**Kick-off: ready-to-mount linear module**

Builders of assembly and press-fit machines want a motor-driven linear module that they can clamp down, flange a gearbox to and load the same day. Today they build such axes from loose parts. We plan 1,500 a year at a works cost of no more than €600.

**Targets**
- Stroke of at least 350 mm between the end stops; overall length up to 900 mm.
- Load face no more than 100 mm above the base. Mass up to 16 kg.
- Thrust 1,000 N either way; speed 3 m/s.
- 10 kN down, centred on the load face, also while moving. The guides last 8,000 km under it.
- A jammed tool can push 8 kN sideways, either way.
- Returns to a taught position within 0.1 mm.
- Works horizontally, indoors, at 5 to 50 °C, in light dust.
- No opening wider than 4 mm into the moving drive.
- Can be regreased in the machine, from either long side.

**What it must fit**
- Base clamps already on the machines. They grip a body 145 mm wide in side grooves 5 mm high and 4 mm deep, whose lower edge is 7.5 mm above the base.
- A servo gearbox that stands still beside one end, on the left or right to order, with its shaft across the stroke. It has a 48 mm spigot, four M5 screws on a 45 mm square, and a 19 mm hollow shaft for a 6 mm key. It gives 30 Nm.
- Fixtures with size 6 T-nuts (DIN 650) and 12 mm centring rings at 40 mm pitch.

**Means**

We mill, turn, grind, cut gears and assemble in house. Regular suppliers cover castings, forgings, sheet metal, welding, plastic and rubber moulding, extrusions, plating and anodising, and catalogue machine parts.

# The design

**What the loads ask for**

Thrust and guidance are separate problems. At 1,000 N, a 30 Nm gearbox allows an effective drive radius of 30 mm at most. I size the drive for 1,200 N to keep a reserve. The guides see 10 kN down for 8,000 km, and now and then 8 kN sideways. The length limit less the stroke leaves 550 mm for carriage, end units and buffers.

**Why a belt pulls the carriage**

A ball screw with 20 mm lead would turn at 9,000 rpm for 3 m/s. A longer lead slows it, but its axis lies along the stroke and the gearbox shaft lies across it, so it would also need a bevel gear. A rack needs its pinion on the carriage, and the gearbox would ride along. A toothed belt suits both the speed and the fixed gearbox.

The pulley has 33 teeth of 5 mm pitch, so one turn moves 165 mm. The effective radius is 165 / 2π = 26.3 mm: 1,000 N takes 26.3 Nm, and 3 m/s takes 1,091 rpm. With 12 teeth counted at 3.53 N/mm each, a belt 29 mm wide would carry 1,200 N at standstill. I take 70 mm, because the belt also closes the top of the module and its ends need width to hold on to.

**Four blocks on two rails**

The guides are size 15 rails with long ball blocks of 18.1 kN. One block on each rail gives 36.2 kN and, on the stricter 50 km rating basis, (36.2/10)³ × 50 = 2,400 km. That is too little. Four blocks, with a factor of 0.81 for sharing, give 58.6 kN and about 10,000 km.

**The belt returns through the floor**

The returning run can't pass between the blocks. Two 34 mm blocks and a 74 mm channel need 142 mm, and the frame is 129 mm wide inside its 8 mm walls. So the 13 mm floor has a closed channel, 74 x 5 mm, under the carriage. The load face ends up 86.5 mm above the base.

**Holding the rails against 8 kN**

An M4 rail screw at 4.4 Nm clamps with about 4.4 / (0.2 × 0.004) = 5.5 kN, and holds 0.8 kN by friction at 0.15. Some six screws near the carriage hold 5 kN, which is not enough. Wedge clamps beside the rail have little room, as the blocks run 2.3 mm above the floor.

Instead, the near rail lies against the inner wall of its bed, and the outer wall is rolled onto it. The far bed leaves 0.3 mm each way, so the carriage can align that rail. Toward the near side, the force goes through a carriage rib, the blocks and the rail into the rolled wall. Toward the far side, it relies on the friction of the near blocks' eight screws and of the far rail's screws.

**Belt ends and pretension**

Each run is tensioned to 1,250 N, so that the slack one stays taut at 1,200 N of pull. The tight run then carries up to 2,450 N. Each belt end lies in seven tooth gaps milled into the carriage, under a flat bar with two M4 screws. The teeth hold (7 × 64 − 9) × 3.53 = 1,550 N. Squeezing with 5.5 kN adds an estimated 1,650 N of friction.

**Closing the top**

Two aluminium strips narrow the opening to 72.5 mm, which leaves 1.25 mm on each side of the belt, over a ledge. Pulley flanges 71 mm apart guide the belt, so it doesn't rub on the strips. A rubber cord pulls each strip down on the frame.

**The drive end**

The shaft runs in two 6004 bearings, in a housing with the same gearbox flange on both sides. Shaft and pulley can be built in either way round; a soft cap closes the unused side. The round chamber also leads a new belt's end about the pulley.

**The idler end**

Two M6 screws draw the idler axle outwards along slots in two mounts. When the carriage is pulled toward this end, both runs at the idler are tight: 4,900 N, or 2,450 N a screw and 122 MPa on 20.1 mm². Screws at the side lock them. The axle can move out by 4 mm.

The idler's outer rings turn, so they need a tight seat even when warm. At 50 °C the aluminium seat grows 35 × 0.000012 × 30 = 0.013 mm more than the ring, so I bore it 0.03 mm under size.

**Processes at 1,500 a year**

The cost aim decides most of these. Frame, strips, carriage, plate and drive housing are sawn from aluminium extrusions, and milling is left to their seats, ends and recesses. A die-cast housing would need a dearer tool and still have its seats bored. 1,500 frames take about 1,020 m of profile, enough for a die of its own.

Pulleys are turned and hobbed, with stamped steel flanges under a rolled rim. Shaft and axle are C45, turned and ground at their seats. The mounts are milled from flat bar. The idler cover is moulded in ABS; cap and plugs are moulded in TPE. Rails, blocks, belt, bearings, retaining rings, keys, nipples, pins and screws are bought.

**Order of assembly**

1. Screw down the near rail and roll its bed closed; leave the far rail slack.
2. Screw the blocks under the carriage, slide it on, and tighten the far rail beside it as it runs along.
3. Slide on the strips and draw in their cords.
4. Build the drive and idler ends, and pin and screw them to the frame.
5. Wind the belt in, clamp its ends, tension it and lock the screws.
6. Fit cover, load plate, cap and plugs; grease.

**Check against the brief**

Size and mass: the stroke is 420 mm, met. The length is 62 + 680 + 72 = 814 mm, met. The load face is at 86.5 mm, met. The mass adds up to 13.8 kg, met.

Drive: 1,000 N takes 26.3 Nm, which leaves 3.7 Nm, or 140 N, for friction; not shown until that is measured. The speed of 3 m/s at 1,091 rpm is met on paper for light loads: reaching it in half the stroke takes 3² / (2 × 0.21) = 21 m/s², which 1,000 N gives to about 47 kg, carriage included. Return within 0.1 mm is to be tested, as the belt stretches.

Loads: guide life under 10 kN is about 10,000 km without preload. As 8% more load would use up the reserve, it isn't shown until the blocks' preload class is fixed and counted in. The load itself is met by calculation: each wing of the carriage takes 5,000 N on a lever of 12 mm, which gives 43 MPa on the 10 mm thick wing, of which the screw recesses leave 2 × 58 − 4 × 8 = 84 mm over the blocks' steel bodies. 6061-T6 yields at 240 MPa and endures about 95 MPa. The 8 kN sideways is to be tested. Toward the far side I count eight block screws and two or three rail screws at 0.8 kN each, or 8 to 9 kN of friction, so those seats must be degreased and the screws fully tightened. The 12,600 N that I enter as the greatest side load goes beyond that count, so the carriage also needs a shoulder outside the near blocks, and is to be tested too. Without it, even the 8 kN has hardly any reserve.

Surroundings: the idler's glued seats keep 0.03 − 0.013 = 0.017 mm of grip at 50 °C, but the cold end is to be tested. At 5 °C the frame shortens by 745 × 0.000012 × 15 = 0.13 mm more than the belt's steel cords. That is a sixth of the estimated 0.8 mm of take-up, so the pretension falls to about 1,040 N, only 4% above 1,000 N of thrust; the take-up must be measured and the pretension set by it before release. The widest way into the drive is 2.85 mm, between the belt's back and the idler cover; met. The gap beside the carriage's neck is 4.25 mm at the top, but the ledge below narrows it to 1.25 mm. Light dust is to be tested: the gaps are narrow but not sealed. Greasing from either side is met, at mid stroke, with a plug pulled out and the drive switched off, as the hole is 10 mm wide.

Interfaces: clamps, gearbox and fixtures fit: grooves 5 x 4 mm from 7.5 mm up; a 48 mm seat, M5 on 45 mm and a 19 mm shaft with 6 mm key; T-slots 6 and 12 mm bores at 40 mm. The plugs stand 1 mm out of the 145 mm body, well above the clamps.

Cost: not costed yet; quotes must show whether it keeps to €600. Sawn extrusions, catalogue guides and few moulds serve it.

**Weak spots still open**

When hot, the belt may reach an estimated 2,900 N against a clamp good for about 3,200 N; a pull test must confirm it, or the clamps must grip more teeth. The buffers take about 3 J, while the empty carriage of some 4 kg has 18 J at 3 m/s. They stop a stalled motor, not a crash, so limit switches, which aren't in the model yet, must leave braking distance. Whether a failed brake calls for shock absorbers is to be asked of the buyer. The drive doesn't lock itself; the motor or its brake holds the position.

design.py (build123d, millimetres) builds the pieces and their assembly, and ends with product, the parts list, where each made piece names the folder of its shop programs. Its other words: bodies: what moves as one, the first standing still; joins: how the copies of a body hold; joints: a tree, each at 0 in the pose drawn; flexible: thin and springy; stops: copies that meet at the end of a range; couples: gears, screws, belts and cables; order: each copy with the way it comes from, and how far; show: about six seconds of the product at work; stands: false if it is held, hung or bolted down; mounted: what a wall, door or bench holds; in_place: wound, tied or threaded where it sits; carries: the load of its use; yearly: how many are made in a year; spec: the ratings, loads, sizes and flows of such a product; tolerances: datums, sizes and fits that matter, by piece. Part 1 of 2:

FILE: design.py
"""Compact linear module, size 145: a toothed belt draws a carriage along two ball rails."""
from math import radians, tan

from build123d import *


def both(*offsets):
    return sorted(side * offset for offset in offsets for side in (-1, 1))


def grid(xs, ys):
    return [(x, y) for x in xs for y in ys]


# Metric screws
PITCH = {4: 0.7, 5: 0.8, 6: 1, 8: 1.25}
CLEAR = {4: 4.5, 5: 5.5, 6: 6.6, 8: 9}
CAP_HEAD = {4: (7, 3), 5: (8.5, 4), 6: (10, 5)}  # diameter, key
FLAT_HEAD = {4: (8.96, 2.5), 5: (11.2, 3)}
RUN_OUT = 2.5  # pitches of core hole under a blind thread
CHAMFER = 0.5
CORNER = 0.5  # of extruded sections

# Frame
FRAME_L, WIDTH, HEIGHT = 680, 145, 65
SIDE_GROOVES = [(7.5, 12.5, 4), (60, 63, 4.5)]  # from, to, depth: for base clamps and for the sensor duct
HOOK_W, HOOK_H = 2.5, 2  # the duct hooks down behind the upper groove's lip
WALL, DECK_Z, SEAT_Z = 8, 13, 11
CHANNEL_W, CHANNEL_H, CHANNEL_R, CHANNEL_Z = 74, 5, 2, 7  # the belt returns through the floor
AXIS_Z = 33
PORT_Y, PORT_DZ, PORT_THREAD = 57.5, 25, 16  # M5 ports above and below the pulley axes
NOSE_Y, NOSE_Z = 53, AXIS_Z + PORT_DZ
BEAD = [(0, 5.5), (2, 5.5), (3, 4.5), (5, 4.5)]  # half of the bead that holds a guide strip
PIN_D, PIN_L, PIN_SEAT, PIN_Y, PIN_Z = 4, 12, 7, 45, 7
LUBE_Z, ACCESS_D = 43, 10

# Guide strips
OPENING, STRIP_L = 72.5, FRAME_L - 0.5
STRIP_T, STRIP_PLAY, LEDGE_W, LEDGE_Z = 2, 0.3, 3, 56.5  # a ledge lies just under the belt's edge
JAW_T, CORD_D, CORD_ROOM = 1.5, 2.5, 2  # a rubber cord, squeezed by a fifth, pulls the strip down on its bead
CORD_Y, CORD_Z = NOSE_Y + BEAD[-1][0] - CORD_D / 2, NOSE_Z - BEAD[-1][1] - CORD_ROOM / 2

# Ball guides: rail 15 and long square block 15 to ISO 12090
RAIL_Y, RAIL_L, RAIL_W, RAIL_H, RAIL_GRIP = 44, 660, 15, 15, 9.7
RAIL_HOLES = [60 * i for i in range(-5, 6)]
BED_PLAY, BED_FLOAT = 0.1, 0.6  # the near rail is the datum, against its bed's inner wall; the carriage aligns the far one
RAIL_BEDS = [(-RAIL_Y - BED_PLAY / 2, RAIL_W + BED_PLAY), (RAIL_Y, RAIL_W + BED_FLOAT)]  # middle, width
SWAGE_W, SWAGE_H, SWAGE_LIP = 0.6, 1.2, 2  # a rolled groove closes the datum bed's outer wall on its rail, against side force
BLOCK_X, BLOCK_L, BLOCK_W, BLOCK_H, BLOCK_GAP = 50, 74, 34, 28, 4.3
BLOCK_HOLES, BLOCK_THREAD = 26, 6
RETURN_L, RETURN_DROP, ADAPTER_W = 8, 4, 12  # the ball return caps lie lower than the steel body
BLOCK_PORT = (BLOCK_L - RETURN_L) / 2

# Belt 70 AT5 and pulleys
BELT_W, BELT_PITCH, BELT_BACK = 70, 5, 1.5
TOOTH_H, TOOTH_TIP, TOOTH_FLANK = 1.2, 2.5, 25
TOOTH_PLAY, TOOTH_R = 0.02, 0.4  # on each flank of a milled gap, and the radius at its mouth
TEETH, PULLEY_D, PULLEY_W = 33, 51.3, BELT_W + 1
DISC_D, DISC_T, DISC_FLARE = 55, 1, 0.4  # the pulleys' flanges keep the belt off strips and channel
SPIGOT_D, SPIGOT_PLAY, LIP_W, LIP_T = 44, 0.1, 0.6, 1  # the spigot's rim is rolled over the flange
PULLEY_END = PULLEY_W / 2 + DISC_T + LIP_T
FEED = TEETH * BELT_PITCH
LAND_Z = AXIS_Z + PULLEY_D / 2

# Carriage
CARRIAGE_X, CARRIAGE_L, NECK_W, PLATE_Z = -26, 240, 64, 66.5
CARRIAGE_Z = SEAT_Z + BLOCK_H
CARRIAGE_H = PLATE_Z - CARRIAGE_Z
WING_W, WING_T, STEP_T = 127, 10, LAND_Z - CARRIAGE_Z
RIB_Y, RIB_L, RIB_W, RIB_H = RAIL_Y - BLOCK_W / 2, 150, 7, 2.5  # the blocks lie against the ribs
BLOCK_SCREWS = [(x + dx, y + dy) for x, y in grid(both(BLOCK_X), both(RAIL_Y))
                for dx, dy in grid(both(BLOCK_HOLES / 2), both(BLOCK_HOLES / 2))]
BLOCK_GRIP, SPOT_D, ORING_CORD, ORING_DEPTH = 5, 8, 1.5, 1.2
GALLERY_D, GALLERY_Z, GALLERY_THREAD, DUCT_D = 3.3, LUBE_Z - CARRIAGE_Z, 7, 3  # grease drillings
BLOCK_FEEDS, RISERS = grid(both(BLOCK_X - BLOCK_PORT), both(RAIL_Y)), grid(both(29), [0])
GALLERIES = [(y, CARRIAGE_L / 2 - x + DUCT_D) for x, y in BLOCK_FEEDS + RISERS if x < 0]  # place, depth
CROSS_D, NIPPLE_BORE = 2.8, 9
NIPPLE_SEAT_D, NIPPLE_SEAT, NIPPLE_SHANK_D = 6.5, 3, DUCT_D + 0.05  # a drive fit
MAGNET_D, MAGNET_H, MAGNET_X = 6, 3, 15

# Belt clamps: each squeezes a belt end into teeth that are milled in a step of the carriage
CLAMP_L, CLAMP_T = 33, 6
CLAMP_X = (CARRIAGE_L - CLAMP_L) / 2
GRIP_TEETH, GAP_FLANK, SQUEEZE = 7, 30, 0.15  # the belt's back gives by a tenth
GAP_XS = [CARRIAGE_L / 2 - (i + 0.5) * BELT_PITCH for i in range(GRIP_TEETH)]
NECK_L = 2 * GAP_XS[-1] - TOOTH_TIP  # the solid neck between the steps seats the plate and takes all its screws
BELT_GAP = NECK_L + 0.5  # between the belt's ends
SCREW_Y, ANCHOR_THREAD = 25, 10  # the depth
ANCHORS = grid([GAP_XS[GRIP_TEETH // 2] - CLAMP_X], both(SCREW_Y))
FILM_L, FILM_W, FILM_T = 25, 32, 0.3

# Top plate
PLATE_L, PLATE_T = 190, 20
SLOT_YS = both(13.5, 55)
TOP_SLOT = [(3, 0), (3, 6), (5.5, 6), (5.5, 11)]  # half width, depth: T-slot 6 to DIN 650
SIDE_SLOT = [(3.1, 0), (3.1, 1.5), (5.5, 1.5), (5.5, 3), (3, 5.5)]  # profile slot B6
NECK_SCREWS, END_SCREWS = grid(both(20), both(SCREW_Y)), grid(both(80), both(SCREW_Y))
PLATE_SCREWS, PLATE_BORE_D, PLATE_BORE, PLATE_THREAD = NECK_SCREWS + END_SCREWS, 10.5, 7, 14
END_CLEAR = CARRIAGE_H - PLATE_THREAD  # the end screws stand near the neck's ends, so their threads begin under the steps
PLATE_PORTS, PORT_PLUG_THREAD = grid(both(60), [0]), 9
PLATE_DOWELS, DOWEL_D, DOWEL_L, DOWEL_IN = grid(both(20), [0]), 6, 16, 10
DOWEL_SEAT_D = DOWEL_D - 0.02  # a round and a diamond pin, m6, are pressed into the carriage
CENTRING, CENTRING_D, CENTRING_H = [(0, 0), *grid(both(40), [0]), *grid([0], both(40))], 12, 2
PIN_HOLES, PIN_HOLE_H = grid(both(62.5), [36]), 10
SLOT_BORE_D = 8  # widens the middle of each slot; nuts slide in from the ends
END_NIPPLE_Z = 8
END_NIPPLE_L, END_NIPPLE_PITCH, END_NIPPLE_THREAD, END_DUCT_D, END_DUCT_L = 6.5, 1, 8, 5.5, PLATE_L / 2 - RISERS[1][0]

# Drive end
HOUSING_L, HOUSING_R, END_H = 62, 1, 64
DRIVE_X = -(FRAME_L + HOUSING_L) / 2
PILOT_D, PILOT_H, FLANGE_HOLES, FLANGE_THREAD = 48, 5, 45, 9  # both flanges are faced after anodising, and so bright
CAP_GROOVE_D, CAP_GROOVE_W = 49.2, 1.85  # at the pilot's floor
CHAMBER_D, MOUTH_R = 58, 6.5  # the round chamber leads a new belt's end about the pulley
HEAD_SEAT_D, HEAD_SEAT = 9.5, 5
PIN_SLOT_L = PIN_D + 1  # the near pin places the housing; the far one, in a slot, only levels it
DRIVE_BEARING, BEARING_Y = (20, 27, 42, 12), 41  # 6004-2Z: bore, inner ring, outside, width
BORE_RING = (44.5, 1.85, 1.75, 36)  # DIN 472 42: groove diameter and width, thickness, free edge
SHAFT_RING = (19, 1.3, 1.2, 24.2)  # DIN 471 20
RING_Y = BEARING_Y + DRIVE_BEARING[3]
HUB_BORE, HUB_D = 22, DRIVE_BEARING[1]
HUB_SEAT_D = HUB_BORE - 0.02  # g6: it slides into the keyed hub by hand, up to its collar
SHAFT_D, SHAFT_END, LEAD_IN = DRIVE_BEARING[0] + 0.01, 58, 2  # k6: tight in the inner rings
JOURNAL_D, JOURNAL_END = 19, WIDTH / 2 + 62  # on the far side
KEY_W, KEY_L, KEY_IN_SHAFT, KEY_IN_HUB = 6, 56, 3.5, 2.8  # DIN 6885 A
KEYWAY_W = KEY_W - 0.02  # P9, which holds the keys in the shaft
JOURNAL_KEY_Y = JOURNAL_END - 3 - KEY_L / 2
BUFFER_D, BUFFER_L, BUFFER_IN, BUFFER_Y, BUFFER_DZ = 10, 16, 6, 54, 11
GLUE_PLAY = 0.1
SOFT_WALL, BARB, BARB_LEAD = 1.5, 0.4, 30  # of cap and plugs
PLUG_D, PLUG_H = 13, 1
PLUG_SHANK_D, PLUG_L = ACCESS_D + 0.1, 6

# Idler end
COVER_L, COVER_R, COVER_END_R = 72, 2, 3.5
COVER_DRAFT = 0.5
COVER_WALL, CORE_DRAFT, COVER_PAD_D, COVER_PAD = 2, 1, 12, 2
COVER_SCREW_Y, COVER_SCREW_DZ, COVER_THREAD = 46, 8.5, 11
COVER_SCREWS = grid(both(COVER_SCREW_Y), [COVER_SCREW_DZ])
TAB_L, TAB_PLAY = 8, 0.8
GATE_D, GATE_RECESS_D, GATE_RECESS = 4, 7, 0.4
IDLER_OUT = 34  # from the frame's end
IDLER_X = FRAME_L / 2 + IDLER_OUT
IDLER_BEARING, IDLER_BEARING_Y = (15, 21.4, 35, 11), 21  # 6202-2Z, with C3 clearance for its tight seat
IDLER_SEAT_D = IDLER_BEARING[2] - 0.03  # P6, as the outer rings turn and the seat grows 0.016 at 60 C
IDLER_RING = (37, 1.6, 1.5, 30)  # DIN 472 35
IDLER_RING_Y = IDLER_BEARING_Y + IDLER_BEARING[3]
AXLE_D, AXLE_FLATS, FLAT_R, COLLAR_D = IDLER_BEARING[0], 12, 5, 19  # the flats keep its threads in line with the screws
MOUNT_Y, MOUNT_W, MOUNT_L = 40, 28, COVER_L - COVER_WALL - COVER_PAD
FOOT_L, FOOT_H, ARM_H, ARM_R = 12, 59, 28, 6.5
TAKE_UP_L, TAKE_UP_H, TAKE_UP_R, TAKE_UP_DEPTH = 30, AXLE_FLATS + 0.1, 4.5, 18
AXLE_L, FLAT_Y = 2 * (MOUNT_Y + TAKE_UP_DEPTH) - 0.4, MOUNT_Y - FLAT_R  # the slots' floors centre the idler
TENSION_Y, TENSION_D, TENSION_L = 51, 6, 40  # they draw the axle out, to 1,250 N in each run of the belt
TENSION_HOLE, TENSION_SEAT_D, TENSION_SEAT, WASHER = 6.4, 12.5, 8, (6.4, 12, 1.6)
LOCK_X, LOCK_L = 54.5, 12  # a lock screw clamps each tension screw's plain shank in its hole

TRAVEL = (FRAME_L - CARRIAGE_L) / 2 - (BUFFER_L - BUFFER_IN)  # each way from the middle
BASE, TOP = (Align.CENTER, Align.CENTER, Align.MIN), (Align.CENTER, Align.CENTER, Align.MAX)


def mirrored(half):
    """A closed outline from its right half."""
    return half + [(-u, v) for u, v in reversed(half)]


def drilled(d, depth):
    """Blind holes with the drill's point, at the current places."""
    Hole(d / 2, depth)
    with Locations((0, 0, -depth)):
        Cone(0, d / 2, 0.3 * d, align=TOP, mode=Mode.SUBTRACT)


def tapped(d, depth, fine=None):
    """Blind threads at the current places."""
    pitch = fine or PITCH[d]
    Hole(d / 2, depth)
    drilled(d - pitch, depth + RUN_OUT * pitch)


def reamed(d, depth):
    """Blind H7 holes at the current places."""
    Hole(d / 2, depth)
    drilled(round(d - 0.2, 1), depth + 1)


def barbed(d):
    """Ring barbs on a shank, with their crests at the current places; their backs let go at 45 degrees."""
    Cone(d / 2 + BARB, d / 2, BARB, align=BASE)
    Cone(d / 2, d / 2 + BARB, BARB / tan(radians(BARB_LEAD)), align=TOP)


def tooth(play=0, flank=TOOTH_FLANK):
    """An AT5 tooth that hangs from the belt's land; with play, the gap on whose floor it seats."""
    tip = TOOTH_TIP / 2 + play
    return mirrored([(tip + TOOTH_H * tan(radians(flank)), 0), (tip, -TOOTH_H)])


def frame_section(stock=0):
    """The extrusion; stock is left on the floor and walls of the rail beds."""
    side, inner = WIDTH / 2, WIDTH / 2 - WALL
    upper = [(NOSE_Y + u, NOSE_Z + v) for u, v in reversed(BEAD)]
    lower = [(NOSE_Y + u, NOSE_Z - v) for u, v in BEAD[:-1]]
    with BuildSketch() as section:
        Polygon(*mirrored([(side, 0), (side, HEIGHT), (upper[0][0], HEIGHT), *upper, *lower,
                           (inner, lower[-1][1]), (inner, DECK_Z)]), align=None)
        for low, high, depth in SIDE_GROOVES:
            with Locations(*grid(both(side), [(low + high) / 2])):
                Rectangle(2 * depth, high - low, mode=Mode.SUBTRACT)
        low, _, depth = SIDE_GROOVES[1]
        with Locations(*grid(both(side - depth + HOOK_W / 2), [low])):
            Rectangle(HOOK_W, 2 * HOOK_H, mode=Mode.SUBTRACT)
        fillet(section.vertices() - section.vertices().group_by(Axis.Y)[-1].sort_by(Axis.X)[1:-1], CORNER)
        for y, width in RAIL_BEDS:
            with Locations((y, DECK_Z)):
                Rectangle(width - 2 * stock, 2 * (DECK_Z - SEAT_Z - stock), mode=Mode.SUBTRACT)
        with Locations((0, CHANNEL_Z)):
            RectangleRounded(CHANNEL_W, CHANNEL_H, CHANNEL_R, mode=Mode.SUBTRACT)
    return section.sketch


def make_frame(swaged=True):
    section = Plane.YZ * frame_section()
    with BuildPart() as frame:
        extrude(section, FRAME_L / 2, both=True)
        with Locations(Plane.XY.offset(SEAT_Z)), Locations(*grid(RAIL_HOLES, both(RAIL_Y))):
            Hole(4 / 2, SEAT_Z)  # rail bed 15
        with PolarLocations(FRAME_L / 2, 2), Locations(Plane.YZ):
            with Locations((0, AXIS_Z)), GridLocations(2 * PORT_Y, 2 * PORT_DZ, 2, 2):
                tapped(5, PORT_THREAD)
            with Locations(*grid(both(PIN_Y), [PIN_Z])):
                Hole(PIN_D / 2, PIN_SEAT)
        with Locations(Plane.XZ), Locations((0, LUBE_Z)):
            Hole(ACCESS_D / 2)
        if swaged:
            flank = -RAIL_Y - RAIL_W / 2
            with Locations((0, flank, SEAT_Z)):
                Box(RAIL_L, BED_PLAY, DECK_Z - SEAT_Z, align=(Align.CENTER, Align.MAX, Align.MIN))
            with BuildSketch(Plane.YZ), Locations((flank - SWAGE_LIP, DECK_Z)):
                Polygon((-SWAGE_W / 2, 0), (0, -SWAGE_H), (SWAGE_W / 2, 0), align=None)
            extrude(amount=RAIL_L / 2, both=True, mode=Mode.SUBTRACT)
    return frame.part


def strip_section():
    """The far strip's extrusion, measured from the belt's opening and the frame's top."""
    nose, middle, ledge = NOSE_Y - OPENING / 2, NOSE_Z - HEIGHT, LEDGE_Z - HEIGHT
    hook, web = nose + BEAD[-1][0], nose - STRIP_T
    tip, floor = hook - STRIP_PLAY, CORD_Z - CORD_ROOM / 2 - HEIGHT
    seat = [(nose + u + (STRIP_PLAY if u else 0), middle + v) for u, v in BEAD[:-1]]
    with BuildSketch() as section:
        Polygon((0, 0), (0, ledge), (-LEDGE_W, ledge), (-LEDGE_W, ledge - STRIP_T), (STRIP_T, ledge - STRIP_T),
                (STRIP_T, -STRIP_T), (web, -STRIP_T), (web, floor - JAW_T), (hook + JAW_T, floor - JAW_T),
                (hook + JAW_T, floor + JAW_T), (hook, floor + JAW_T), (hook, floor), (nose, floor),
                *seat, (tip, seat[-1][1]), (tip, 0), align=None)
        fillet(section.vertices().sort_by_distance((tip, 0))[1:], CORNER)  # the seam with the frame stays flush
    return section.sketch


def make_guide_strip():
    section = Plane.YZ * strip_section()
    with BuildPart() as strip:
        extrude(section, STRIP_L / 2, both=True)
    return strip.part


def make_strip_cord():
    with BuildPart() as cord:
        Cylinder(CORD_D / 2, STRIP_L)
    return cord.part


def carriage_section(stock=0):
    """The extrusion; stock is left on the top, the block seats and the ribs' outer sides."""
    with BuildSketch() as section:
        Polygon(*mirrored([(RIB_Y - RIB_W, 0), (RIB_Y - RIB_W, -RIB_H), (RIB_Y + stock, -RIB_H), (RIB_Y + stock, -stock),
                           (WING_W / 2, -stock), (WING_W / 2, WING_T), (NECK_W / 2, WING_T),
                           (NECK_W / 2, CARRIAGE_H + stock)]), align=None)
    return section.sketch


def make_carriage():
    section = Plane.YZ * carriage_section()
    with BuildPart() as carriage:
        extrude(section, CARRIAGE_L / 2, both=True)
        with PolarLocations(NECK_L / 2, 2), Locations((0, 0, STEP_T)):  # a step for each belt clamp
            Box(CARRIAGE_L, WING_W, CARRIAGE_H, align=(Align.MIN, Align.CENTER, Align.MIN), mode=Mode.SUBTRACT)
        with PolarLocations(RIB_L / 2, 2):
            Box(CARRIAGE_L, WING_W, RIB_H, align=(Align.MIN, Align.CENTER, Align.MAX), mode=Mode.SUBTRACT)
        with BuildSketch(Plane.XZ):
            with Locations(*grid(both(*GAP_XS), [STEP_T])):
                Polygon(*tooth(flank=GAP_FLANK), align=None)
            with Locations(*grid(both(GAP_XS[-1]), [STEP_T - TOOTH_H / 2])):  # the last gap ends square at the neck
                Rectangle(TOOTH_TIP, TOOTH_H)
            Rectangle(NECK_L, 2 * CARRIAGE_H, mode=Mode.SUBTRACT)
        extrude(amount=NECK_W / 2, both=True, mode=Mode.SUBTRACT)
        with PolarLocations(CLAMP_X, 2), Locations((0, 0, STEP_T)), Locations(*ANCHORS):
            tapped(4, ANCHOR_THREAD)
        with Locations(*BLOCK_SCREWS):  # table for square blocks 15
            Hole(CLEAR[4] / 2)
            with Locations((0, 0, BLOCK_GRIP)):
                Cylinder(SPOT_D / 2, CARRIAGE_H, align=BASE, mode=Mode.SUBTRACT)
        with Locations(*BLOCK_FEEDS):
            Hole(DUCT_D / 2, GALLERY_Z)
            Hole(SPOT_D / 2, ORING_DEPTH)
        with Locations((0, 0, CARRIAGE_H)):
            with Locations(*NECK_SCREWS):
                tapped(6, PLATE_THREAD)
            with Locations(*END_SCREWS):
                drilled(CLEAR[6], END_CLEAR)
                Hole(6 / 2)
            with Locations(*PLATE_DOWELS):
                reamed(DOWEL_SEAT_D, DOWEL_IN)
            with Locations(*RISERS):
                Hole(DUCT_D / 2, CARRIAGE_H - GALLERY_Z)
                Hole(SPOT_D / 2, ORING_DEPTH)
        for y, depth in GALLERIES:
            with Locations(Plane.YZ.offset(CARRIAGE_L / 2)), Locations((y, GALLERY_Z)):
                drilled(GALLERY_D, depth)
                Hole(4 / 2, GALLERY_THREAD)
        for y in both(WING_W / 2):
            with Locations(Plane.XZ.offset(y)), Locations((0, GALLERY_Z)):
                Hole(CROSS_D / 2, WING_W / 2)
                Hole(DUCT_D / 2, NIPPLE_BORE)
                Hole(NIPPLE_SEAT_D / 2, NIPPLE_SEAT)
        with Locations(Plane.XZ.offset(WING_W / 2)), Locations((MAGNET_X, WING_T / 2)):
            Hole((MAGNET_D + GLUE_PLAY) / 2, MAGNET_H)
    return carriage.part


def make_belt_clamp():
    with BuildPart() as clamp:
        Box(CLAMP_L, NECK_W, CLAMP_T, align=TOP)
        with Locations(*ANCHORS):
            CounterSinkHole(CLEAR[4] / 2, FLAT_HEAD[4][0] / 2, counter_sink_angle=90)
    return clamp.part


def make_clamp_film():
    """Guards the clamp against the grease gun's nozzle."""
    with BuildPart() as film:
        Box(FILM_L, FILM_W, FILM_T, align=BASE)
    return film.part


def plate_section(stock=0):
    """The extrusion; stock is left on both faces."""
    with BuildSketch() as section:
        with Locations((0, PLATE_T / 2)):
            Rectangle(WIDTH, PLATE_T + 2 * stock)
            with PolarLocations(WIDTH / 2, 2):
                Polygon(*mirrored(SIDE_SLOT), align=None, rotation=90, mode=Mode.SUBTRACT)
        with Locations(*grid(SLOT_YS, [PLATE_T])):
            Polygon(*mirrored(TOP_SLOT), align=None, rotation=180, mode=Mode.SUBTRACT)
            Rectangle(2 * TOP_SLOT[0][0], 2, mode=Mode.SUBTRACT)
        fillet(section.vertices().filter_by_position(Axis.Y, 1, PLATE_T - 1), CORNER)
    return section.sketch


def make_top_plate():
    section = Plane.YZ * plate_section()
    with BuildPart() as plate:
        extrude(section, PLATE_L / 2, both=True)
        with Locations((0, 0, PLATE_T)):
            with Locations(*PLATE_SCREWS):
                CounterBoreHole(CLEAR[6] / 2, PLATE_BORE_D / 2, PLATE_BORE)
            with Locations(*PLATE_PORTS):  # grease ports for the customer's attachment, plugged
                Hole(PLATE_BORE_D / 2, ORING_DEPTH)
                tapped(6, PORT_PLUG_THREAD)
            with Locations(*PLATE_DOWELS):
                Hole(DOWEL_D / 2)
            with Locations(*CENTRING):  # H7, for centring rings
                Hole(CENTRING_D / 2, CENTRING_H)
            with Locations(*PIN_HOLES):
                reamed(DOWEL_D, PIN_HOLE_H)
            with Locations(*grid([0], SLOT_YS)):
                Hole(SLOT_BORE_D / 2, TOP_SLOT[1][1])
        with PolarLocations(PLATE_L / 2, 2), Locations(Plane.YZ), Locations((0, END_NIPPLE_Z)):
            tapped(8, END_NIPPLE_THREAD, END_NIPPLE_PITCH)
            drilled(END_DUCT_D, END_DUCT_L)
        with Locations(*RISERS):
            Hole(DUCT_D / 2, END_NIPPLE_Z)
    return plate.part


def housing_section(stock=0):
    """The extrusion; stock is left in the bore and on the face that meets the frame."""
    with BuildSketch() as section:
        with Locations((stock / 2, 0)):
            Rectangle(HOUSING_L + stock, END_H)
        fillet(section.vertices().group_by(Axis.X)[0], HOUSING_R)
        Circle(DRIVE_BEARING[2] / 2 - stock, mode=Mode.SUBTRACT)  # housing seats 6004, H7
    return section.sketch


def make_drive_housing():
    section = Plane.XZ * housing_section()
    with BuildPart() as housing:
        extrude(section, WIDTH / 2, both=True)
        with Locations(Plane.XZ):
            Cylinder(CHAMBER_D / 2, 2 * BEARING_Y, mode=Mode.SUBTRACT)
        with BuildSketch(Plane.YZ):
            RectangleRounded(2 * BEARING_Y, CHAMBER_D, MOUTH_R)
        extrude(amount=HOUSING_L / 2, mode=Mode.SUBTRACT)
        for flange in (Plane.XZ, Plane.ZX):
            with Locations(flange.offset(RING_Y)):
                Cylinder(BORE_RING[0] / 2, BORE_RING[1], align=BASE, mode=Mode.SUBTRACT)
            with Locations(flange.offset(WIDTH / 2)):
                Hole(PILOT_D / 2, PILOT_H)
                with Locations((0, 0, -PILOT_H)):
                    Cylinder(CAP_GROOVE_D / 2, CAP_GROOVE_W, align=BASE, mode=Mode.SUBTRACT)
                    Cone(DRIVE_BEARING[2] / 2, DRIVE_BEARING[2] / 2 + CHAMFER, CHAMFER, align=TOP, mode=Mode.SUBTRACT)
                with GridLocations(FLANGE_HOLES, FLANGE_HOLES, 2, 2):
                    tapped(5, FLANGE_THREAD)
        with Locations(Plane.YZ.offset(-HOUSING_L / 2)), GridLocations(2 * PORT_Y, 2 * PORT_DZ, 2, 2):
            Hole(CLEAR[5] / 2)
            Hole(HEAD_SEAT_D / 2, HEAD_SEAT)
        with Locations(Plane.YZ.offset(HOUSING_L / 2)):
            with Locations(*grid(both(BUFFER_Y), [BUFFER_DZ])):
                Hole((BUFFER_D + GLUE_PLAY) / 2, BUFFER_IN)
            with Locations((-PIN_Y, PIN_Z - AXIS_Z)):
                reamed(PIN_D, PIN_SEAT)
        with BuildSketch(Plane.YZ.offset(HOUSING_L / 2)), Locations((PIN_Y, PIN_Z - AXIS_Z)):
            SlotOverall(PIN_SLOT_L, PIN_D)
        extrude(amount=-PIN_SEAT, mode=Mode.SUBTRACT)
    return housing.part


def pulley_section():
    with BuildSketch() as section:
        Circle(PULLEY_D / 2)
        with PolarLocations(PULLEY_D / 2, TEETH):
            Polygon(*tooth(TOOTH_PLAY), align=None, rotation=-90, mode=Mode.SUBTRACT)
        fillet(section.vertices().sort_by_distance((0, 0))[-2 * TEETH:], TOOTH_R)
    return section.sketch


def pulley_body(rolled):
    """Teeth between two spigots; the roller sinks a groove in each end, and so raises a lip over the flange."""
    section = pulley_section()
    with BuildPart() as body:
        extrude(section, PULLEY_W / 2, both=True)
        Cylinder(SPIGOT_D / 2, 2 * PULLEY_END)
        if rolled:
            with Locations(Plane.XY.offset(PULLEY_END), Plane.YX.offset(PULLEY_END)):
                Cylinder(SPIGOT_D / 2 + LIP_W, LIP_T, align=TOP)
                Torus(SPIGOT_D / 2 - 2 * LIP_W, LIP_W, mode=Mode.SUBTRACT)
    return body.part


def flange_face():
    """Radius and height along the side of a pulley flange that meets the belt."""
    return [((SPIGOT_D + SPIGOT_PLAY) / 2, 0), (PULLEY_D / 2, 0), (DISC_D / 2, DISC_FLARE)]


def make_pulley_flange():
    with BuildPart() as flange:
        with BuildSketch(Plane.XZ):
            Polygon(*flange_face(), *[(r, z + DISC_T) for r, z in reversed(flange_face())], align=None)
        revolve(axis=Axis.Z)
    return flange.part


def make_drive_pulley(rolled=True):
    body = pulley_body(rolled)
    with BuildPart() as pulley:
        add(body)
        Cylinder(HUB_D / 2, BEARING_Y, align=TOP)
        Hole(HUB_BORE / 2)
        chamfer(pulley.edges(Select.LAST).filter_by(GeomType.CIRCLE), CHAMFER)
        Box(HUB_BORE / 2 + KEY_IN_HUB, KEY_W, WIDTH, align=(Align.MIN, Align.CENTER, Align.CENTER), mode=Mode.SUBTRACT)
    return pulley.part


def shaft_halves():
    """Diameters and places from each end of the drive shaft to its collar; a cone leads onto every seat."""
    near = [(JOURNAL_D, -SHAFT_END), (SHAFT_D, LEAD_IN / 2 - SHAFT_END), (SHAFT_D, CHAMFER - BEARING_Y),
            (HUB_SEAT_D, CHAMFER + LEAD_IN - BEARING_Y), (HUB_SEAT_D, PULLEY_END)]
    far = [(JOURNAL_D - 2 * CHAMFER, JOURNAL_END), (JOURNAL_D, JOURNAL_END - CHAMFER), (JOURNAL_D, SHAFT_END),
           (SHAFT_D, SHAFT_END - LEAD_IN / 2), (SHAFT_D, BEARING_Y)]
    return near, far


def make_drive_shaft():
    near, far = shaft_halves()
    outline = [(0, -SHAFT_END), *near, (HUB_D, PULLEY_END), (HUB_D, BEARING_Y), *reversed(far), (0, JOURNAL_END)]
    with BuildPart() as shaft:
        with BuildSketch(Plane.XZ):
            Polygon(*[(d / 2, z) for d, z in outline], align=None)  # keyed shaft 19
        revolve(axis=Axis.Z)
        with BuildSketch(Plane.XZ), Locations(*grid([SHAFT_D / 2], both(RING_Y + SHAFT_RING[1] / 2))):
            Rectangle(SHAFT_D - SHAFT_RING[0], SHAFT_RING[1])
        revolve(axis=Axis.Z, mode=Mode.SUBTRACT)
        for d, at in ((HUB_SEAT_D, 0), (JOURNAL_D, JOURNAL_KEY_Y)):
            with BuildSketch(Plane.YZ.offset(d / 2)), Locations((0, at)):
                SlotOverall(KEY_L, KEYWAY_W, rotation=90)
            extrude(amount=-KEY_IN_SHAFT, mode=Mode.SUBTRACT)
    return shaft.part


def make_idler_pulley(rolled=True):
    body = pulley_body(rolled)
    with BuildPart() as pulley:
        add(body)
        Hole(IDLER_SEAT_D / 2)  # housing seats 6202
        chamfer(pulley.edges(Select.LAST).filter_by(GeomType.CIRCLE), CHAMFER)
        with Locations(*[(0, 0, z) for z in both(IDLER_RING_Y + IDLER_RING[1] / 2)]):
            Cylinder(IDLER_RING[0] / 2, IDLER_RING[1], mode=Mode.SUBTRACT)
    return pulley.part


def make_idler_axle():
    with BuildPart() as axle:
        Cylinder(AXLE_D / 2, AXLE_L)
        chamfer(axle.edges().filter_by(GeomType.CIRCLE), CHAMFER)
        Cylinder(COLLAR_D / 2, 2 * IDLER_BEARING_Y)
        with BuildSketch(Plane.YZ), GridLocations(AXLE_FLATS + AXLE_D, 2 * FLAT_Y + MOUNT_W, 2, 2):
            RectangleRounded(AXLE_D, MOUNT_W, FLAT_R)
        extrude(amount=AXLE_D, both=True, mode=Mode.SUBTRACT)
        with Locations(Plane.YZ), Locations(*grid([0], both(TENSION_Y))):
            Hole(TENSION_D / 2)
    return axle.part


def make_tension_mount():
    """Its holes are doubled about the axle, so that it serves either side."""
    with BuildPart() as mount:
        with BuildSketch(Plane.XZ) as outline:
            Rectangle(FOOT_L, FOOT_H, align=(Align.MIN, Align.CENTER))
            Rectangle(MOUNT_L, ARM_H, align=(Align.MIN, Align.CENTER))
            fillet(outline.vertices().sort_by_distance((FOOT_L, 0, 0))[:2], ARM_R)
        extrude(amount=-MOUNT_W)
        with BuildSketch(Plane.XZ), Locations((IDLER_OUT, 0)):
            RectangleRounded(TAKE_UP_L, TAKE_UP_H, TAKE_UP_R)
        extrude(amount=-TAKE_UP_DEPTH, mode=Mode.SUBTRACT)
        with Locations(Plane.ZX.offset(MOUNT_W)), Locations((0, LOCK_X)):
            tapped(6, MOUNT_Y + MOUNT_W - TENSION_Y)
        with Locations(Plane.YZ):
            with Locations(*grid([PORT_Y - MOUNT_Y], both(PORT_DZ))):
                Hole(CLEAR[5] / 2)
            with Locations(*grid([PIN_Y - MOUNT_Y], both(AXIS_Z - PIN_Z))):
                Hole(PIN_D / 2, PIN_SEAT)
            with Locations(*grid([BUFFER_Y - MOUNT_Y], both(BUFFER_DZ))):
                Hole((BUFFER_D + GLUE_PLAY) / 2, BUFFER_IN)
        with Locations(Plane.YZ.offset(MOUNT_L)):
            with Locations((TENSION_Y - MOUNT_Y, 0)):
                CounterBoreHole(TENSION_HOLE / 2, TENSION_SEAT_D / 2, TENSION_SEAT, MOUNT_L - IDLER_OUT)
            with Locations(*grid([COVER_SCREW_Y - MOUNT_Y], both(COVER_SCREW_DZ))):
                tapped(4, COVER_THREAD)
    return mount.part


def hood(inset, draft):
    """The cover's drafted and rounded block, so far under its outer skin."""
    with BuildPart() as block:
        with BuildSketch():
            Rectangle(WIDTH - 2 * inset, END_H - 2 * inset)
        extrude(amount=COVER_L - inset, taper=draft)
        fillet(block.edges().group_by(Axis.Z)[-1], COVER_END_R - inset)
        fillet(block.edges().filter_by_position(Axis.Z, 1, COVER_L / 2), max(COVER_R - inset, CORNER))
    return block.part


def make_idler_cover():
    """Mouth on z = 0; x lies across the frame and y points up."""
    with BuildPart() as cover:
        add(hood(0, COVER_DRAFT))
        add(hood(COVER_WALL, CORE_DRAFT), mode=Mode.SUBTRACT)
        with Locations((0, 0, MOUNT_L)), Locations(*COVER_SCREWS):
            Cone(COVER_PAD_D / 2 - COVER_PAD, COVER_PAD_D / 2, COVER_PAD, align=BASE)
        with BuildSketch():  # tabs that locate it in the frame's grooves
            for low, high, _ in SIDE_GROOVES:
                with Locations(*grid(both((WIDTH - COVER_WALL) / 2), [(low + high) / 2 - AXIS_Z])):
                    Rectangle(COVER_WALL, high - low - TAB_PLAY)
        extrude(amount=-TAB_L, taper=CORE_DRAFT)
        with Locations((0, 0, COVER_L)), Locations(*COVER_SCREWS):
            CounterSinkHole(CLEAR[4] / 2, FLAT_HEAD[4][0] / 2, counter_sink_angle=90)
        with BuildSketch(Plane.XY.offset(COVER_L)):
            Circle(GATE_RECESS_D / 2)
            Circle(GATE_D / 2, mode=Mode.SUBTRACT)
        extrude(amount=-GATE_RECESS, mode=Mode.SUBTRACT)
    return cover.part


def make_flange_cap():
    with BuildPart() as cap:
        Cylinder(PILOT_D / 2, PILOT_H, align=TOP)
        chamfer(cap.edges().sort_by(Axis.Z)[0], CHAMFER)
        with Locations((0, 0, CAP_GROOVE_W - PILOT_H - BARB)):
            barbed(PILOT_D)
        with BuildSketch(Plane.XY.offset(-PILOT_H)):
            Circle(PILOT_D / 2 - SOFT_WALL)
        extrude(amount=PILOT_H - SOFT_WALL, taper=2, mode=Mode.SUBTRACT)
    return cap.part


def make_access_plug():
    with BuildPart() as plug:
        Cylinder(PLUG_SHANK_D / 2, PLUG_L, align=TOP)
        chamfer(plug.edges().sort_by(Axis.Z)[0], CHAMFER)
        with Locations((0, 0, -PLUG_L / 3), (0, 0, -2 * PLUG_L / 3)):
            barbed(PLUG_SHANK_D)
        Cylinder(PLUG_D / 2, PLUG_H, align=BASE)
        with BuildSketch(Plane.XY.offset(-PLUG_L)):
            Circle(ACCESS_D / 2 - PLUG_H)
        extrude(amount=PLUG_L + PLUG_H - SOFT_WALL, taper=2, mode=Mode.SUBTRACT)
    return plug.part


def make_buffer():
    with BuildPart() as buffer:
        Cylinder(BUFFER_D / 2, BUFFER_L, align=BASE)
    return buffer.part


# Bought parts, to their outer sizes: balls, wipers, cords and the circlips' lugs are left out
def make_belt():
    """An open length, about the drive pulley's axis; both ends lie in the clamps."""
    span, r = IDLER_X - DRIVE_X, PULLEY_D / 2
    count, wrap = round(span / BELT_PITCH), [Rot(0, 0, (i + 0.5) * 360 / TEETH) * Pos(0, r) for i in range(TEETH)]
    teeth = [*wrap[:TEETH // 2], *[Pos(i * BELT_PITCH, -r) * Rot(0, 0, 180) for i in range(count)],
             *[Pos(span, 0) * gap for gap in wrap[TEETH // 2:]], *[Pos(span - (i + 0.5) * BELT_PITCH, r) for i in range(count)]]
    with BuildPart() as belt:
        with BuildSketch(Plane.XZ):
            with Locations((span / 2, 0)):
                SlotCenterToCenter(span, PULLEY_D + 2 * BELT_BACK)
            Polygon(*[(place * Pos(*corner)).position for place in teeth for corner in tooth()], align=None, mode=Mode.SUBTRACT)
            with Locations((CARRIAGE_X - DRIVE_X, r)):
                Rectangle(BELT_GAP, 10, mode=Mode.SUBTRACT)
        extrude(amount=BELT_W / 2, both=True)
        with Locations((CARRIAGE_X - DRIVE_X, 0, r)), PolarLocations(CLAMP_X, 2), Locations(*ANCHORS):  # punched at assembly
            Hole(CLEAR[4] / 2, 5)
    return belt.part


def rail_outline(play=0):
    side, waist = RAIL_W / 2 + play, 0.65 * RAIL_W / 2 + play
    return mirrored([(side, 0), (side, 4), (waist, 6.5), (waist, 8.5), (side, 11), (side, 13.5), (side - 1.5, RAIL_H + play)])


def make_rail():
    with BuildPart() as rail:
        with BuildSketch(Plane.YZ):
            Polygon(*rail_outline(), align=None)
        extrude(amount=RAIL_L / 2, both=True)
        with Locations(*[(x, 0, RAIL_H) for x in RAIL_HOLES]):
            CounterBoreHole(CLEAR[4] / 2, 7.5 / 2, RAIL_H - RAIL_GRIP)
    return rail.part


def make_runner_block():
    with BuildPart() as block:
        with BuildSketch(Plane.YZ):
            with Locations((0, BLOCK_H)):
                Rectangle(BLOCK_W, BLOCK_H - BLOCK_GAP, align=(Align.CENTER, Align.MAX))
            Polygon(*rail_outline(0.03), align=None, mode=Mode.SUBTRACT)
        extrude(amount=BLOCK_L / 2, both=True)
        with Locations((0, 0, BLOCK_H)):
            with GridLocations(BLOCK_HOLES, BLOCK_HOLES, 2, 2):
                Hole(4 / 2, BLOCK_THREAD)
            with PolarLocations(BLOCK_PORT, 2):
                Box(RETURN_L, BLOCK_W, RETURN_DROP, align=TOP, mode=Mode.SUBTRACT)
            with Locations((-BLOCK_PORT, 0)):  # the lube adapter brings the cap's grease inlet up to the mounting face
                Box(RETURN_L, ADAPTER_W, RETURN_DROP, align=TOP)
                Hole(1, BLOCK_H - RAIL_H)
    return block.part


def make_cap_screw(d, length):
    head, key = CAP_HEAD[d]
    with BuildPart() as screw:
        Cylinder(head / 2, d, align=BASE)
        Cylinder(d / 2, length, align=TOP)
        with BuildSketch(Plane.XY.offset(d)):
            RegularPolygon(key / 2, 6, major_radius=False)
        extrude(amount=-0.55 * d, mode=Mode.SUBTRACT)
    return screw.part


def make_flat_screw(d, length):
    head, key = FLAT_HEAD[d]
    with BuildPart() as screw:
        Cone(d / 2, head / 2, (head - d) / 2, align=TOP)
        Cylinder(d / 2, length, align=TOP)
        with BuildSketch():
            RegularPolygon(key / 2, 6, major_radius=False)
        extrude(amount=-0.44 * d, mode=Mode.SUBTRACT)
    return screw.part


def make_set_screw(d, length):
    with BuildPart() as screw:
        Cylinder(d / 2, length, align=TOP)
        chamfer(screw.edges().sort_by(Axis.Z)[0], d / 10)
        with BuildSketch():
            RegularPolygon(d / 4, 6, major_radius=False)
        extrude(amount=-d / 2, mode=Mode.SUBTRACT)
    return screw.part


def make_pin(d, length):
    with BuildPart() as pin:
        Cylinder(d / 2, length, align=BASE)
        chamfer(pin.edges().filter_by(GeomType.CIRCLE), 0.3)
    return pin.part


def make_diamond_pin():
    """Its head bears only across the line to the round dowel."""
    pin = make_pin(DOWEL_D, DOWEL_L)
    with BuildPart() as diamond:
        add(pin)
        with BuildSketch(Plane.XY.offset(DOWEL_IN)):
            Circle(DOWEL_D)
            Polygon((2, 0), (0, 4.5), (-2, 0), (0, -4.5), align=None, mode=Mode.SUBTRACT)
        extrude(amount=DOWEL_L, mode=Mode.SUBTRACT)
    return diamond.part


def make_ring(d1, d2, width):
    with BuildPart() as ring:
        Cylinder(max(d1, d2) / 2, width, align=BASE)
        Hole(min(d1, d2) / 2)
    return ring.part


def make_circlip(groove_d, groove_w, thickness, edge_d):
    with BuildPart() as clip:
        Cylinder(max(groove_d, edge_d) / 2, thickness, align=BASE)
        Hole(min(groove_d, edge_d) / 2)
        Box(groove_d, groove_d / 6, 2 * groove_w, align=(Align.MAX, Align.CENTER, Align.CENTER), mode=Mode.SUBTRACT)
    return clip.part


def make_key():
    with BuildPart() as key:
        with BuildSketch(Plane.YZ):
            SlotOverall(KEY_L, KEY_W, rotation=90)
        extrude(amount=KEY_W)
    return key.part


def make_plate_nipple():
    with BuildPart() as nipple:
        with BuildSketch():
            RegularPolygon(9 / 2, 6, major_radius=False)
        extrude(amount=3)
        Cylinder(8 / 2, END_NIPPLE_L, align=TOP)
        with Locations((0, 0, 3)):
            CounterSinkHole(1, 3, counter_sink_angle=120)
    return nipple.part


def make_side_nipple():
    with BuildPart() as nipple:
        Cylinder(3, 2.5, align=BASE)
        Cylinder(NIPPLE_SHANK_D / 2, 5, align=TOP)
        with Locations((0, 0, 2.5)):
            CounterSinkHole(0.75, 2.5, counter_sink_angle=120)
    return nipple.part

if __name__ == "__main__":
    # Places whose z points along +x, -x, -y (near) and +y (far)
    RIGHT, LEFT, NEAR, FAR = Plane.YZ.location, Rot(0, -90, 0), Rot(90, 0, 0), Rot(-90, 0, 180)
    MESHED = FAR * Rot(0, 0, -90)  # a tooth gap and the keys point down
    sides, ends = (NEAR, FAR), (Rot(0, 0, 0), Rot(0, 0, 180))
    drive, idler, frame_end = Pos(DRIVE_X, 0, AXIS_Z), Pos(IDLER_X, 0, AXIS_Z), Pos(FRAME_L / 2, 0, AXIS_Z)
    slide, table = Pos(CARRIAGE_X, 0, CARRIAGE_Z), Pos(CARRIAGE_X, 0, PLATE_Z)
    clamps = [slide * end * Pos(CLAMP_X, 0, STEP_T + BELT_BACK - SQUEEZE + CLAMP_T) for end in ends]
    tensioners = [frame_end * Pos(MOUNT_L - TENSION_SEAT, y) * RIGHT for y in both(TENSION_Y)]

    strip, rail, block, mount = make_guide_strip(), make_rail(), make_runner_block(), make_tension_mount()
    clamp, film = make_belt_clamp(), make_clamp_film()
    cord, flange, washer = make_strip_cord(), make_pulley_flange(), make_ring(*WASHER)
    plug, buffer, key = make_access_plug(), make_buffer(), make_key()
    rail_screw, block_screw, plate_screw = make_cap_screw(4, 18), make_cap_screw(4, 10), make_cap_screw(6, 25)
    housing_screw, mount_screw, end_screw = make_cap_screw(5, 70), make_cap_screw(5, 25), make_cap_screw(6, 40)
    anchor_screw, cover_screw = make_flat_screw(4, 16), make_flat_screw(4, 12)
    tension_screw, lock_screw = make_cap_screw(TENSION_D, TENSION_L), make_set_screw(6, LOCK_L)
    gallery_plug, port_plug = make_set_screw(4, 5), make_set_screw(6, 6)
    pin, dowel, magnet = make_pin(PIN_D, PIN_L), make_pin(DOWEL_D, DOWEL_L), make_pin(MAGNET_D, MAGNET_H)
    drive_inner, drive_outer = make_ring(*DRIVE_BEARING[:2], DRIVE_BEARING[3]), make_ring(*DRIVE_BEARING[1:])
    idler_inner, idler_outer = make_ring(*IDLER_BEARING[:2], IDLER_BEARING[3]), make_ring(*IDLER_BEARING[1:])
    bore_clip, shaft_clip, idler_clip = make_circlip(*BORE_RING), make_circlip(*SHAFT_RING), make_circlip(*IDLER_RING)
    plate_nipple, side_nipple, o_ring = make_plate_nipple(), make_side_nipple(), Torus((SPOT_D - ORING_CORD) / 2, ORING_CORD / 2)

    assembly = Compound(children=[
        Location() * make_frame(),  # Frame-1
        *[end * Pos(0, OPENING / 2, HEIGHT) * strip for end in ends],  # Guide strip
        *[end * Pos(0, CORD_Y, CORD_Z) * RIGHT * cord for end in ends],  # Strip cord
        *[Pos(0, y, SEAT_Z) * rail for y in both(RAIL_Y)],  # Rail
        *[Pos(x, y, SEAT_Z + RAIL_GRIP) * rail_screw for x, y in grid(RAIL_HOLES, both(RAIL_Y))],  # Rail screw
        *[Pos(x - PIN_L / 2, y, PIN_Z) * RIGHT * pin for x, y in grid(both(FRAME_L / 2), both(PIN_Y))],  # End pin
        *[Pos(0, 0, LUBE_Z) * side * Pos(0, 0, WIDTH / 2) * plug for side in sides],  # Access plug
        *[end * frame_end * Pos(BUFFER_IN, y, BUFFER_DZ) * LEFT * buffer for end in ends for y in both(BUFFER_Y)],  # Buffer

        drive * make_drive_housing(),  # Drive housing-1
        *[drive * Pos(HEAD_SEAT - HOUSING_L / 2, y, z) * LEFT * housing_screw for y, z in grid(both(PORT_Y), both(PORT_DZ))],  # Housing screw
        drive * MESHED * make_drive_pulley(),  # Drive pulley-1
        *[axis * side * Pos(0, 0, PULLEY_W / 2) * flange for axis in (drive, idler) for side in sides],  # Pulley flange
        drive * MESHED * make_drive_shaft(),  # Drive shaft-1
        drive * MESHED * Pos(HUB_SEAT_D / 2 - KEY_IN_SHAFT, 0, 0) * key,  # Key-1
        drive * MESHED * Pos(JOURNAL_D / 2 - KEY_IN_SHAFT, 0, JOURNAL_KEY_Y) * key,  # Key-2
        *[drive * side * Pos(0, 0, BEARING_Y) * drive_inner for side in sides],  # Drive bearing inner
        *[drive * side * Pos(0, 0, BEARING_Y) * drive_outer for side in sides],  # Drive bearing outer
        *[drive * side * Pos(0, 0, RING_Y) * bore_clip for side in sides],  # Housing circlip
        *[drive * side * Pos(0, 0, RING_Y) * shaft_clip for side in sides],  # Shaft circlip
        drive * NEAR * Pos(0, 0, WIDTH / 2) * make_flange_cap(),  # Flange cap-1
        drive * make_belt(),  # Belt-1

        *[frame_end * Rot(turn, 0, 0) * Pos(0, MOUNT_Y, 0) * mount for turn in (180, 0)],  # Tension mount
        *[frame_end * Pos(FOOT_L, y, z) * RIGHT * mount_screw for y, z in grid(both(PORT_Y), both(PORT_DZ))],  # Mount screw
        idler * FAR * make_idler_axle(),  # Idler axle-1
        idler * MESHED * make_idler_pulley(),  # Idler pulley-1
        *[idler * side * Pos(0, 0, IDLER_BEARING_Y) * idler_inner for side in sides],  # Idler bearing inner
        *[idler * side * Pos(0, 0, IDLER_BEARING_Y) * idler_outer for side in sides],  # Idler bearing outer
        *[idler * side * Pos(0, 0, IDLER_RING_Y) * idler_clip for side in sides],  # Idler circlip
        *[place * washer for place in tensioners],  # Tension washer
        *[place * Pos(0, 0, WASHER[2]) * tension_screw for place in tensioners],  # Tension screw
        *[frame_end * Pos(LOCK_X, 0) * side * Pos(0, 0, TENSION_Y + TENSION_D / 2 + LOCK_L) * lock_screw for side in sides],  # Lock screw
        frame_end * RIGHT * make_idler_cover(),  # Idler cover-1
        *[frame_end * Pos(COVER_L, y, COVER_SCREW_DZ) * RIGHT * cover_screw for y in both(COVER_SCREW_Y)],  # Cover screw

        slide * make_carriage(),  # Carriage-1
        *[slide * Pos(0, y) * end * Pos(BLOCK_X, 0, -BLOCK_H) * block for end in ends[::-1] for y in both(RAIL_Y)],  # Runner block
        *[slide * Pos(x, y, BLOCK_GRIP) * block_screw for x, y in BLOCK_SCREWS],  # Block screw
        *[slide * Pos(x, y, ORING_DEPTH / 2) * o_ring for x, y in BLOCK_FEEDS],  # Block seal
        *[table * Pos(x, y, -ORING_DEPTH / 2) * o_ring for x, y in RISERS],  # Plate seal
        *[slide * Pos(CARRIAGE_L / 2, y, GALLERY_Z) * RIGHT * gallery_plug for y, _ in GALLERIES],  # Gallery plug
        *[slide * Pos(0, 0, GALLERY_Z) * side * Pos(0, 0, WING_W / 2 - NIPPLE_SEAT) * side_nipple for side in sides],  # Side nipple
        slide * Pos(MAGNET_X, MAGNET_H - WING_W / 2, WING_T / 2) * NEAR * magnet,  # Magnet-1
        *[place * clamp for place in clamps],  # Belt clamp
        *[place * Pos(x, y) * anchor_screw for place in clamps for x, y in ANCHORS],  # Anchor screw
        *[place * Pos((CLAMP_L - FILM_L) / 2, 0) * film for place in clamps],  # Clamp film
        table * make_top_plate(),  # Top plate-1
        table * Pos(*PLATE_DOWELS[0], -DOWEL_IN) * dowel,  # Plate dowel-1
        table * Pos(*PLATE_DOWELS[1], -DOWEL_IN) * make_diamond_pin(),  # Plate diamond pin-1
        *[table * Pos(x, y, PLATE_T - PLATE_BORE) * plate_screw for x, y in NECK_SCREWS],  # Plate screw
        *[table * Pos(x, y, PLATE_T - PLATE_BORE) * end_screw for x, y in END_SCREWS],  # Plate end screw
        *[table * Pos(x, y, PLATE_T - ORING_DEPTH) * port_plug for x, y in PLATE_PORTS],  # Port plug
        *[table * end * Pos(PLATE_L / 2, 0, END_NIPPLE_Z) * RIGHT * plate_nipple for end in ends],  # Plate nipple
    ])


def copies(name, count=2):
    return [f"{name}-{i + 1}" for i in range(count)]


def put(names, way, travel):
    return {"put": names, "from": way, "travel": travel}


def made(name, material, finish, **more):
    return {name: {"folder": name.lower().replace(" ", "_"), "material": material, "finish": finish, **more}}


PX, NX, PY, NY, PZ, NZ = [1, 0, 0], [-1, 0, 0], [0, 1, 0], [0, -1, 0], [0, 0, 1], [0, 0, -1]
STROKE = [-TRAVEL - CARRIAGE_X, TRAVEL - CARRIAGE_X]
TURNS = [mm * 360 / FEED for mm in STROKE]
SILVER = "anodised aluminium"
BELT_L = 2 * (IDLER_X - DRIVE_X) + FEED - BELT_GAP
ALIGNING = [name for name, x in zip(copies("Rail screw", 22)[1::2], RAIL_HOLES) if abs(x - CARRIAGE_X) > CARRIAGE_L / 2]

product = {
    "name": "Compact linear module 145 with toothed belt drive",
    "yearly": 1500,
    "pieces": {
        **made("Frame", "aluminium 6063-T6", SILVER, set=True),
        **made("Guide strip", "aluminium 6063-T6", SILVER),
        **made("Strip cord", "rubber NBR", "black rubber"),
        **made("Carriage", "aluminium 6061-T6", "aluminium"),
        **made("Top plate", "aluminium 6063-T6", SILVER),
        **made("Belt clamp", "aluminium 6061-T6", SILVER),
        **made("Clamp film", "PET", "black plastic"),
        **made("Drive housing", "aluminium 6061-T6", "dark grey anodised"),
        **made("Drive pulley", "aluminium 6061-T6", SILVER, set=True),
        **made("Pulley flange", "galvanised steel DX51D", "zinc steel"),
        **made("Drive shaft", "steel C45", "steel"),
        **made("Idler pulley", "aluminium 6061-T6", SILVER, set=True),
        **made("Idler axle", "steel C45", "steel"),
        **made("Tension mount", "aluminium 6061-T6", "aluminium"),
        **made("Idler cover", "ABS", "black plastic"),
        **made("Flange cap", "TPE", "black plastic"),
        **made("Access plug", "TPE", "black plastic"),
        **made("Buffer", "rubber PU", "black rubber"),
        "Belt": {"bought": f"toothed belt 70 AT5, open length {BELT_L:g}, steel cords", "material": "rubber PU", "finish": "#fafcfc plastic", "grams": 370},
        "Rail": {"bought": "profile rail 15 x 660, hardened and ground", "material": "steel", "finish": "steel", "grams": 950},
        "Runner block": {"bought": "ball runner block 15, square, long, preloaded, C 18.1 kN, with top lube adapter",
                         "material": "steel", "finish": "steel", "grams": 260,
                         "threads": [{"male": False, "d": 4, "pitch": PITCH[4], "from": [x, y, BLOCK_H], "to": [x, y, BLOCK_H - BLOCK_THREAD]}
                                     for x, y in grid(both(BLOCK_HOLES / 2), both(BLOCK_HOLES / 2))]},
        **{f"{end} bearing {ring}": {"bought": f"ball bearing {number}, greased for life", "material": "bearing steel 100Cr6", "finish": "steel"}
           for end, number in (("Drive", "6004-2Z"), ("Idler", "6202-2Z C3")) for ring in ("inner", "outer")},
        "Housing circlip": {"bought": "circlip DIN 472 42 x 1.75", "material": "spring steel", "finish": "blackened steel", "flexible": True},
        "Idler circlip": {"bought": "circlip DIN 472 35 x 1.5", "material": "spring steel", "finish": "blackened steel", "flexible": True},
        "Shaft circlip": {"bought": "circlip DIN 471 20 x 1.2", "material": "spring steel", "finish": "blackened steel"},
        "Key": {"bought": "parallel key DIN 6885 A 6 x 6 x 56", "material": "steel C45", "finish": "steel"},
        "Plate nipple": {"bought": "funnel grease nipple DIN 3405 A M8x1", "material": "steel", "finish": "zinc steel",
                         "threads": [{"male": True, "d": 8, "pitch": END_NIPPLE_PITCH, "from": [0, 0, 0], "to": [0, 0, -END_NIPPLE_L]}]},
        "Side nipple": {"bought": "drive-in funnel grease nipple DIN 3405 D3", "material": "steel", "finish": "zinc steel"},
        "Rail screw": {"bought": "ISO4762 M4x18 12.9"},  # these and the block screws take 4.4 Nm
        "Block screw": {"bought": "ISO4762 M4x10 12.9"},
        "Plate screw": {"bought": "ISO4762 M6x25", "finish": "zinc steel"},
        "Plate end screw": {"bought": "ISO4762 M6x40", "finish": "zinc steel"},
        "Housing screw": {"bought": "ISO4762 M5x70"},
        "Mount screw": {"bought": "ISO4762 M5x25"},
        "Anchor screw": {"bought": "ISO10642 M4x16", "finish": "zinc steel"},  # at 2.7 Nm a pair squeezes its belt end with 5.5 kN
        "Cover screw": {"bought": "ISO10642 M4x12 with polyamide locking patch", "finish": "blackened steel"},
        "Tension screw": {"bought": "ISO4762 M6x40"},
        "Tension washer": {"bought": "ISO7089 M6"},
        "Lock screw": {"bought": "ISO4026 M6x12"},
        "Gallery plug": {"bought": "ISO4026 M4x5"},
        "Port plug": {"bought": "ISO4026 M6x6", "finish": "zinc steel"},
        "End pin": {"bought": "ISO2338 4x12"},
        "Plate dowel": {"bought": "hardened dowel pin ISO 8734 6 m6 x 16", "material": "bearing steel 100Cr6", "finish": "steel"},
        "Plate diamond pin": {"bought": "hardened diamond locating pin 6 m6 x 16", "material": "bearing steel 100Cr6", "finish": "steel"},
        "Block seal": {"bought": "ORING 5x1.5", "material": "rubber NBR"},
        "Plate seal": {"bought": "ORING 5x1.5", "material": "rubber NBR"},
        "Magnet": {"bought": "MAGNET 6x3"},
    },
    "bodies": {
        "frame": ["Frame-1"],
        "drive": ["Drive shaft-1", "Drive pulley-1", *copies("Pulley flange"), *copies("Key"), *copies("Drive bearing inner"), *copies("Shaft circlip")],
        "idler": ["Idler pulley-1", "Pulley flange-3", "Pulley flange-4", *copies("Idler bearing outer"), *copies("Idler circlip")],
        "carriage": ["Carriage-1", "Top plate-1", "Magnet-1", *copies("Runner block", 4), *copies("Block screw", 16),
                     *copies("Block seal", 4), *copies("Plate seal"), *copies("Gallery plug", 3), *copies("Side nipple"),
                     *copies("Belt clamp"), *copies("Anchor screw", 4), *copies("Clamp film"), "Plate dowel-1", "Plate diamond pin-1",
                     *copies("Plate screw", 4), *copies("Plate end screw", 4), *copies("Port plug"), *copies("Plate nipple")],
    },
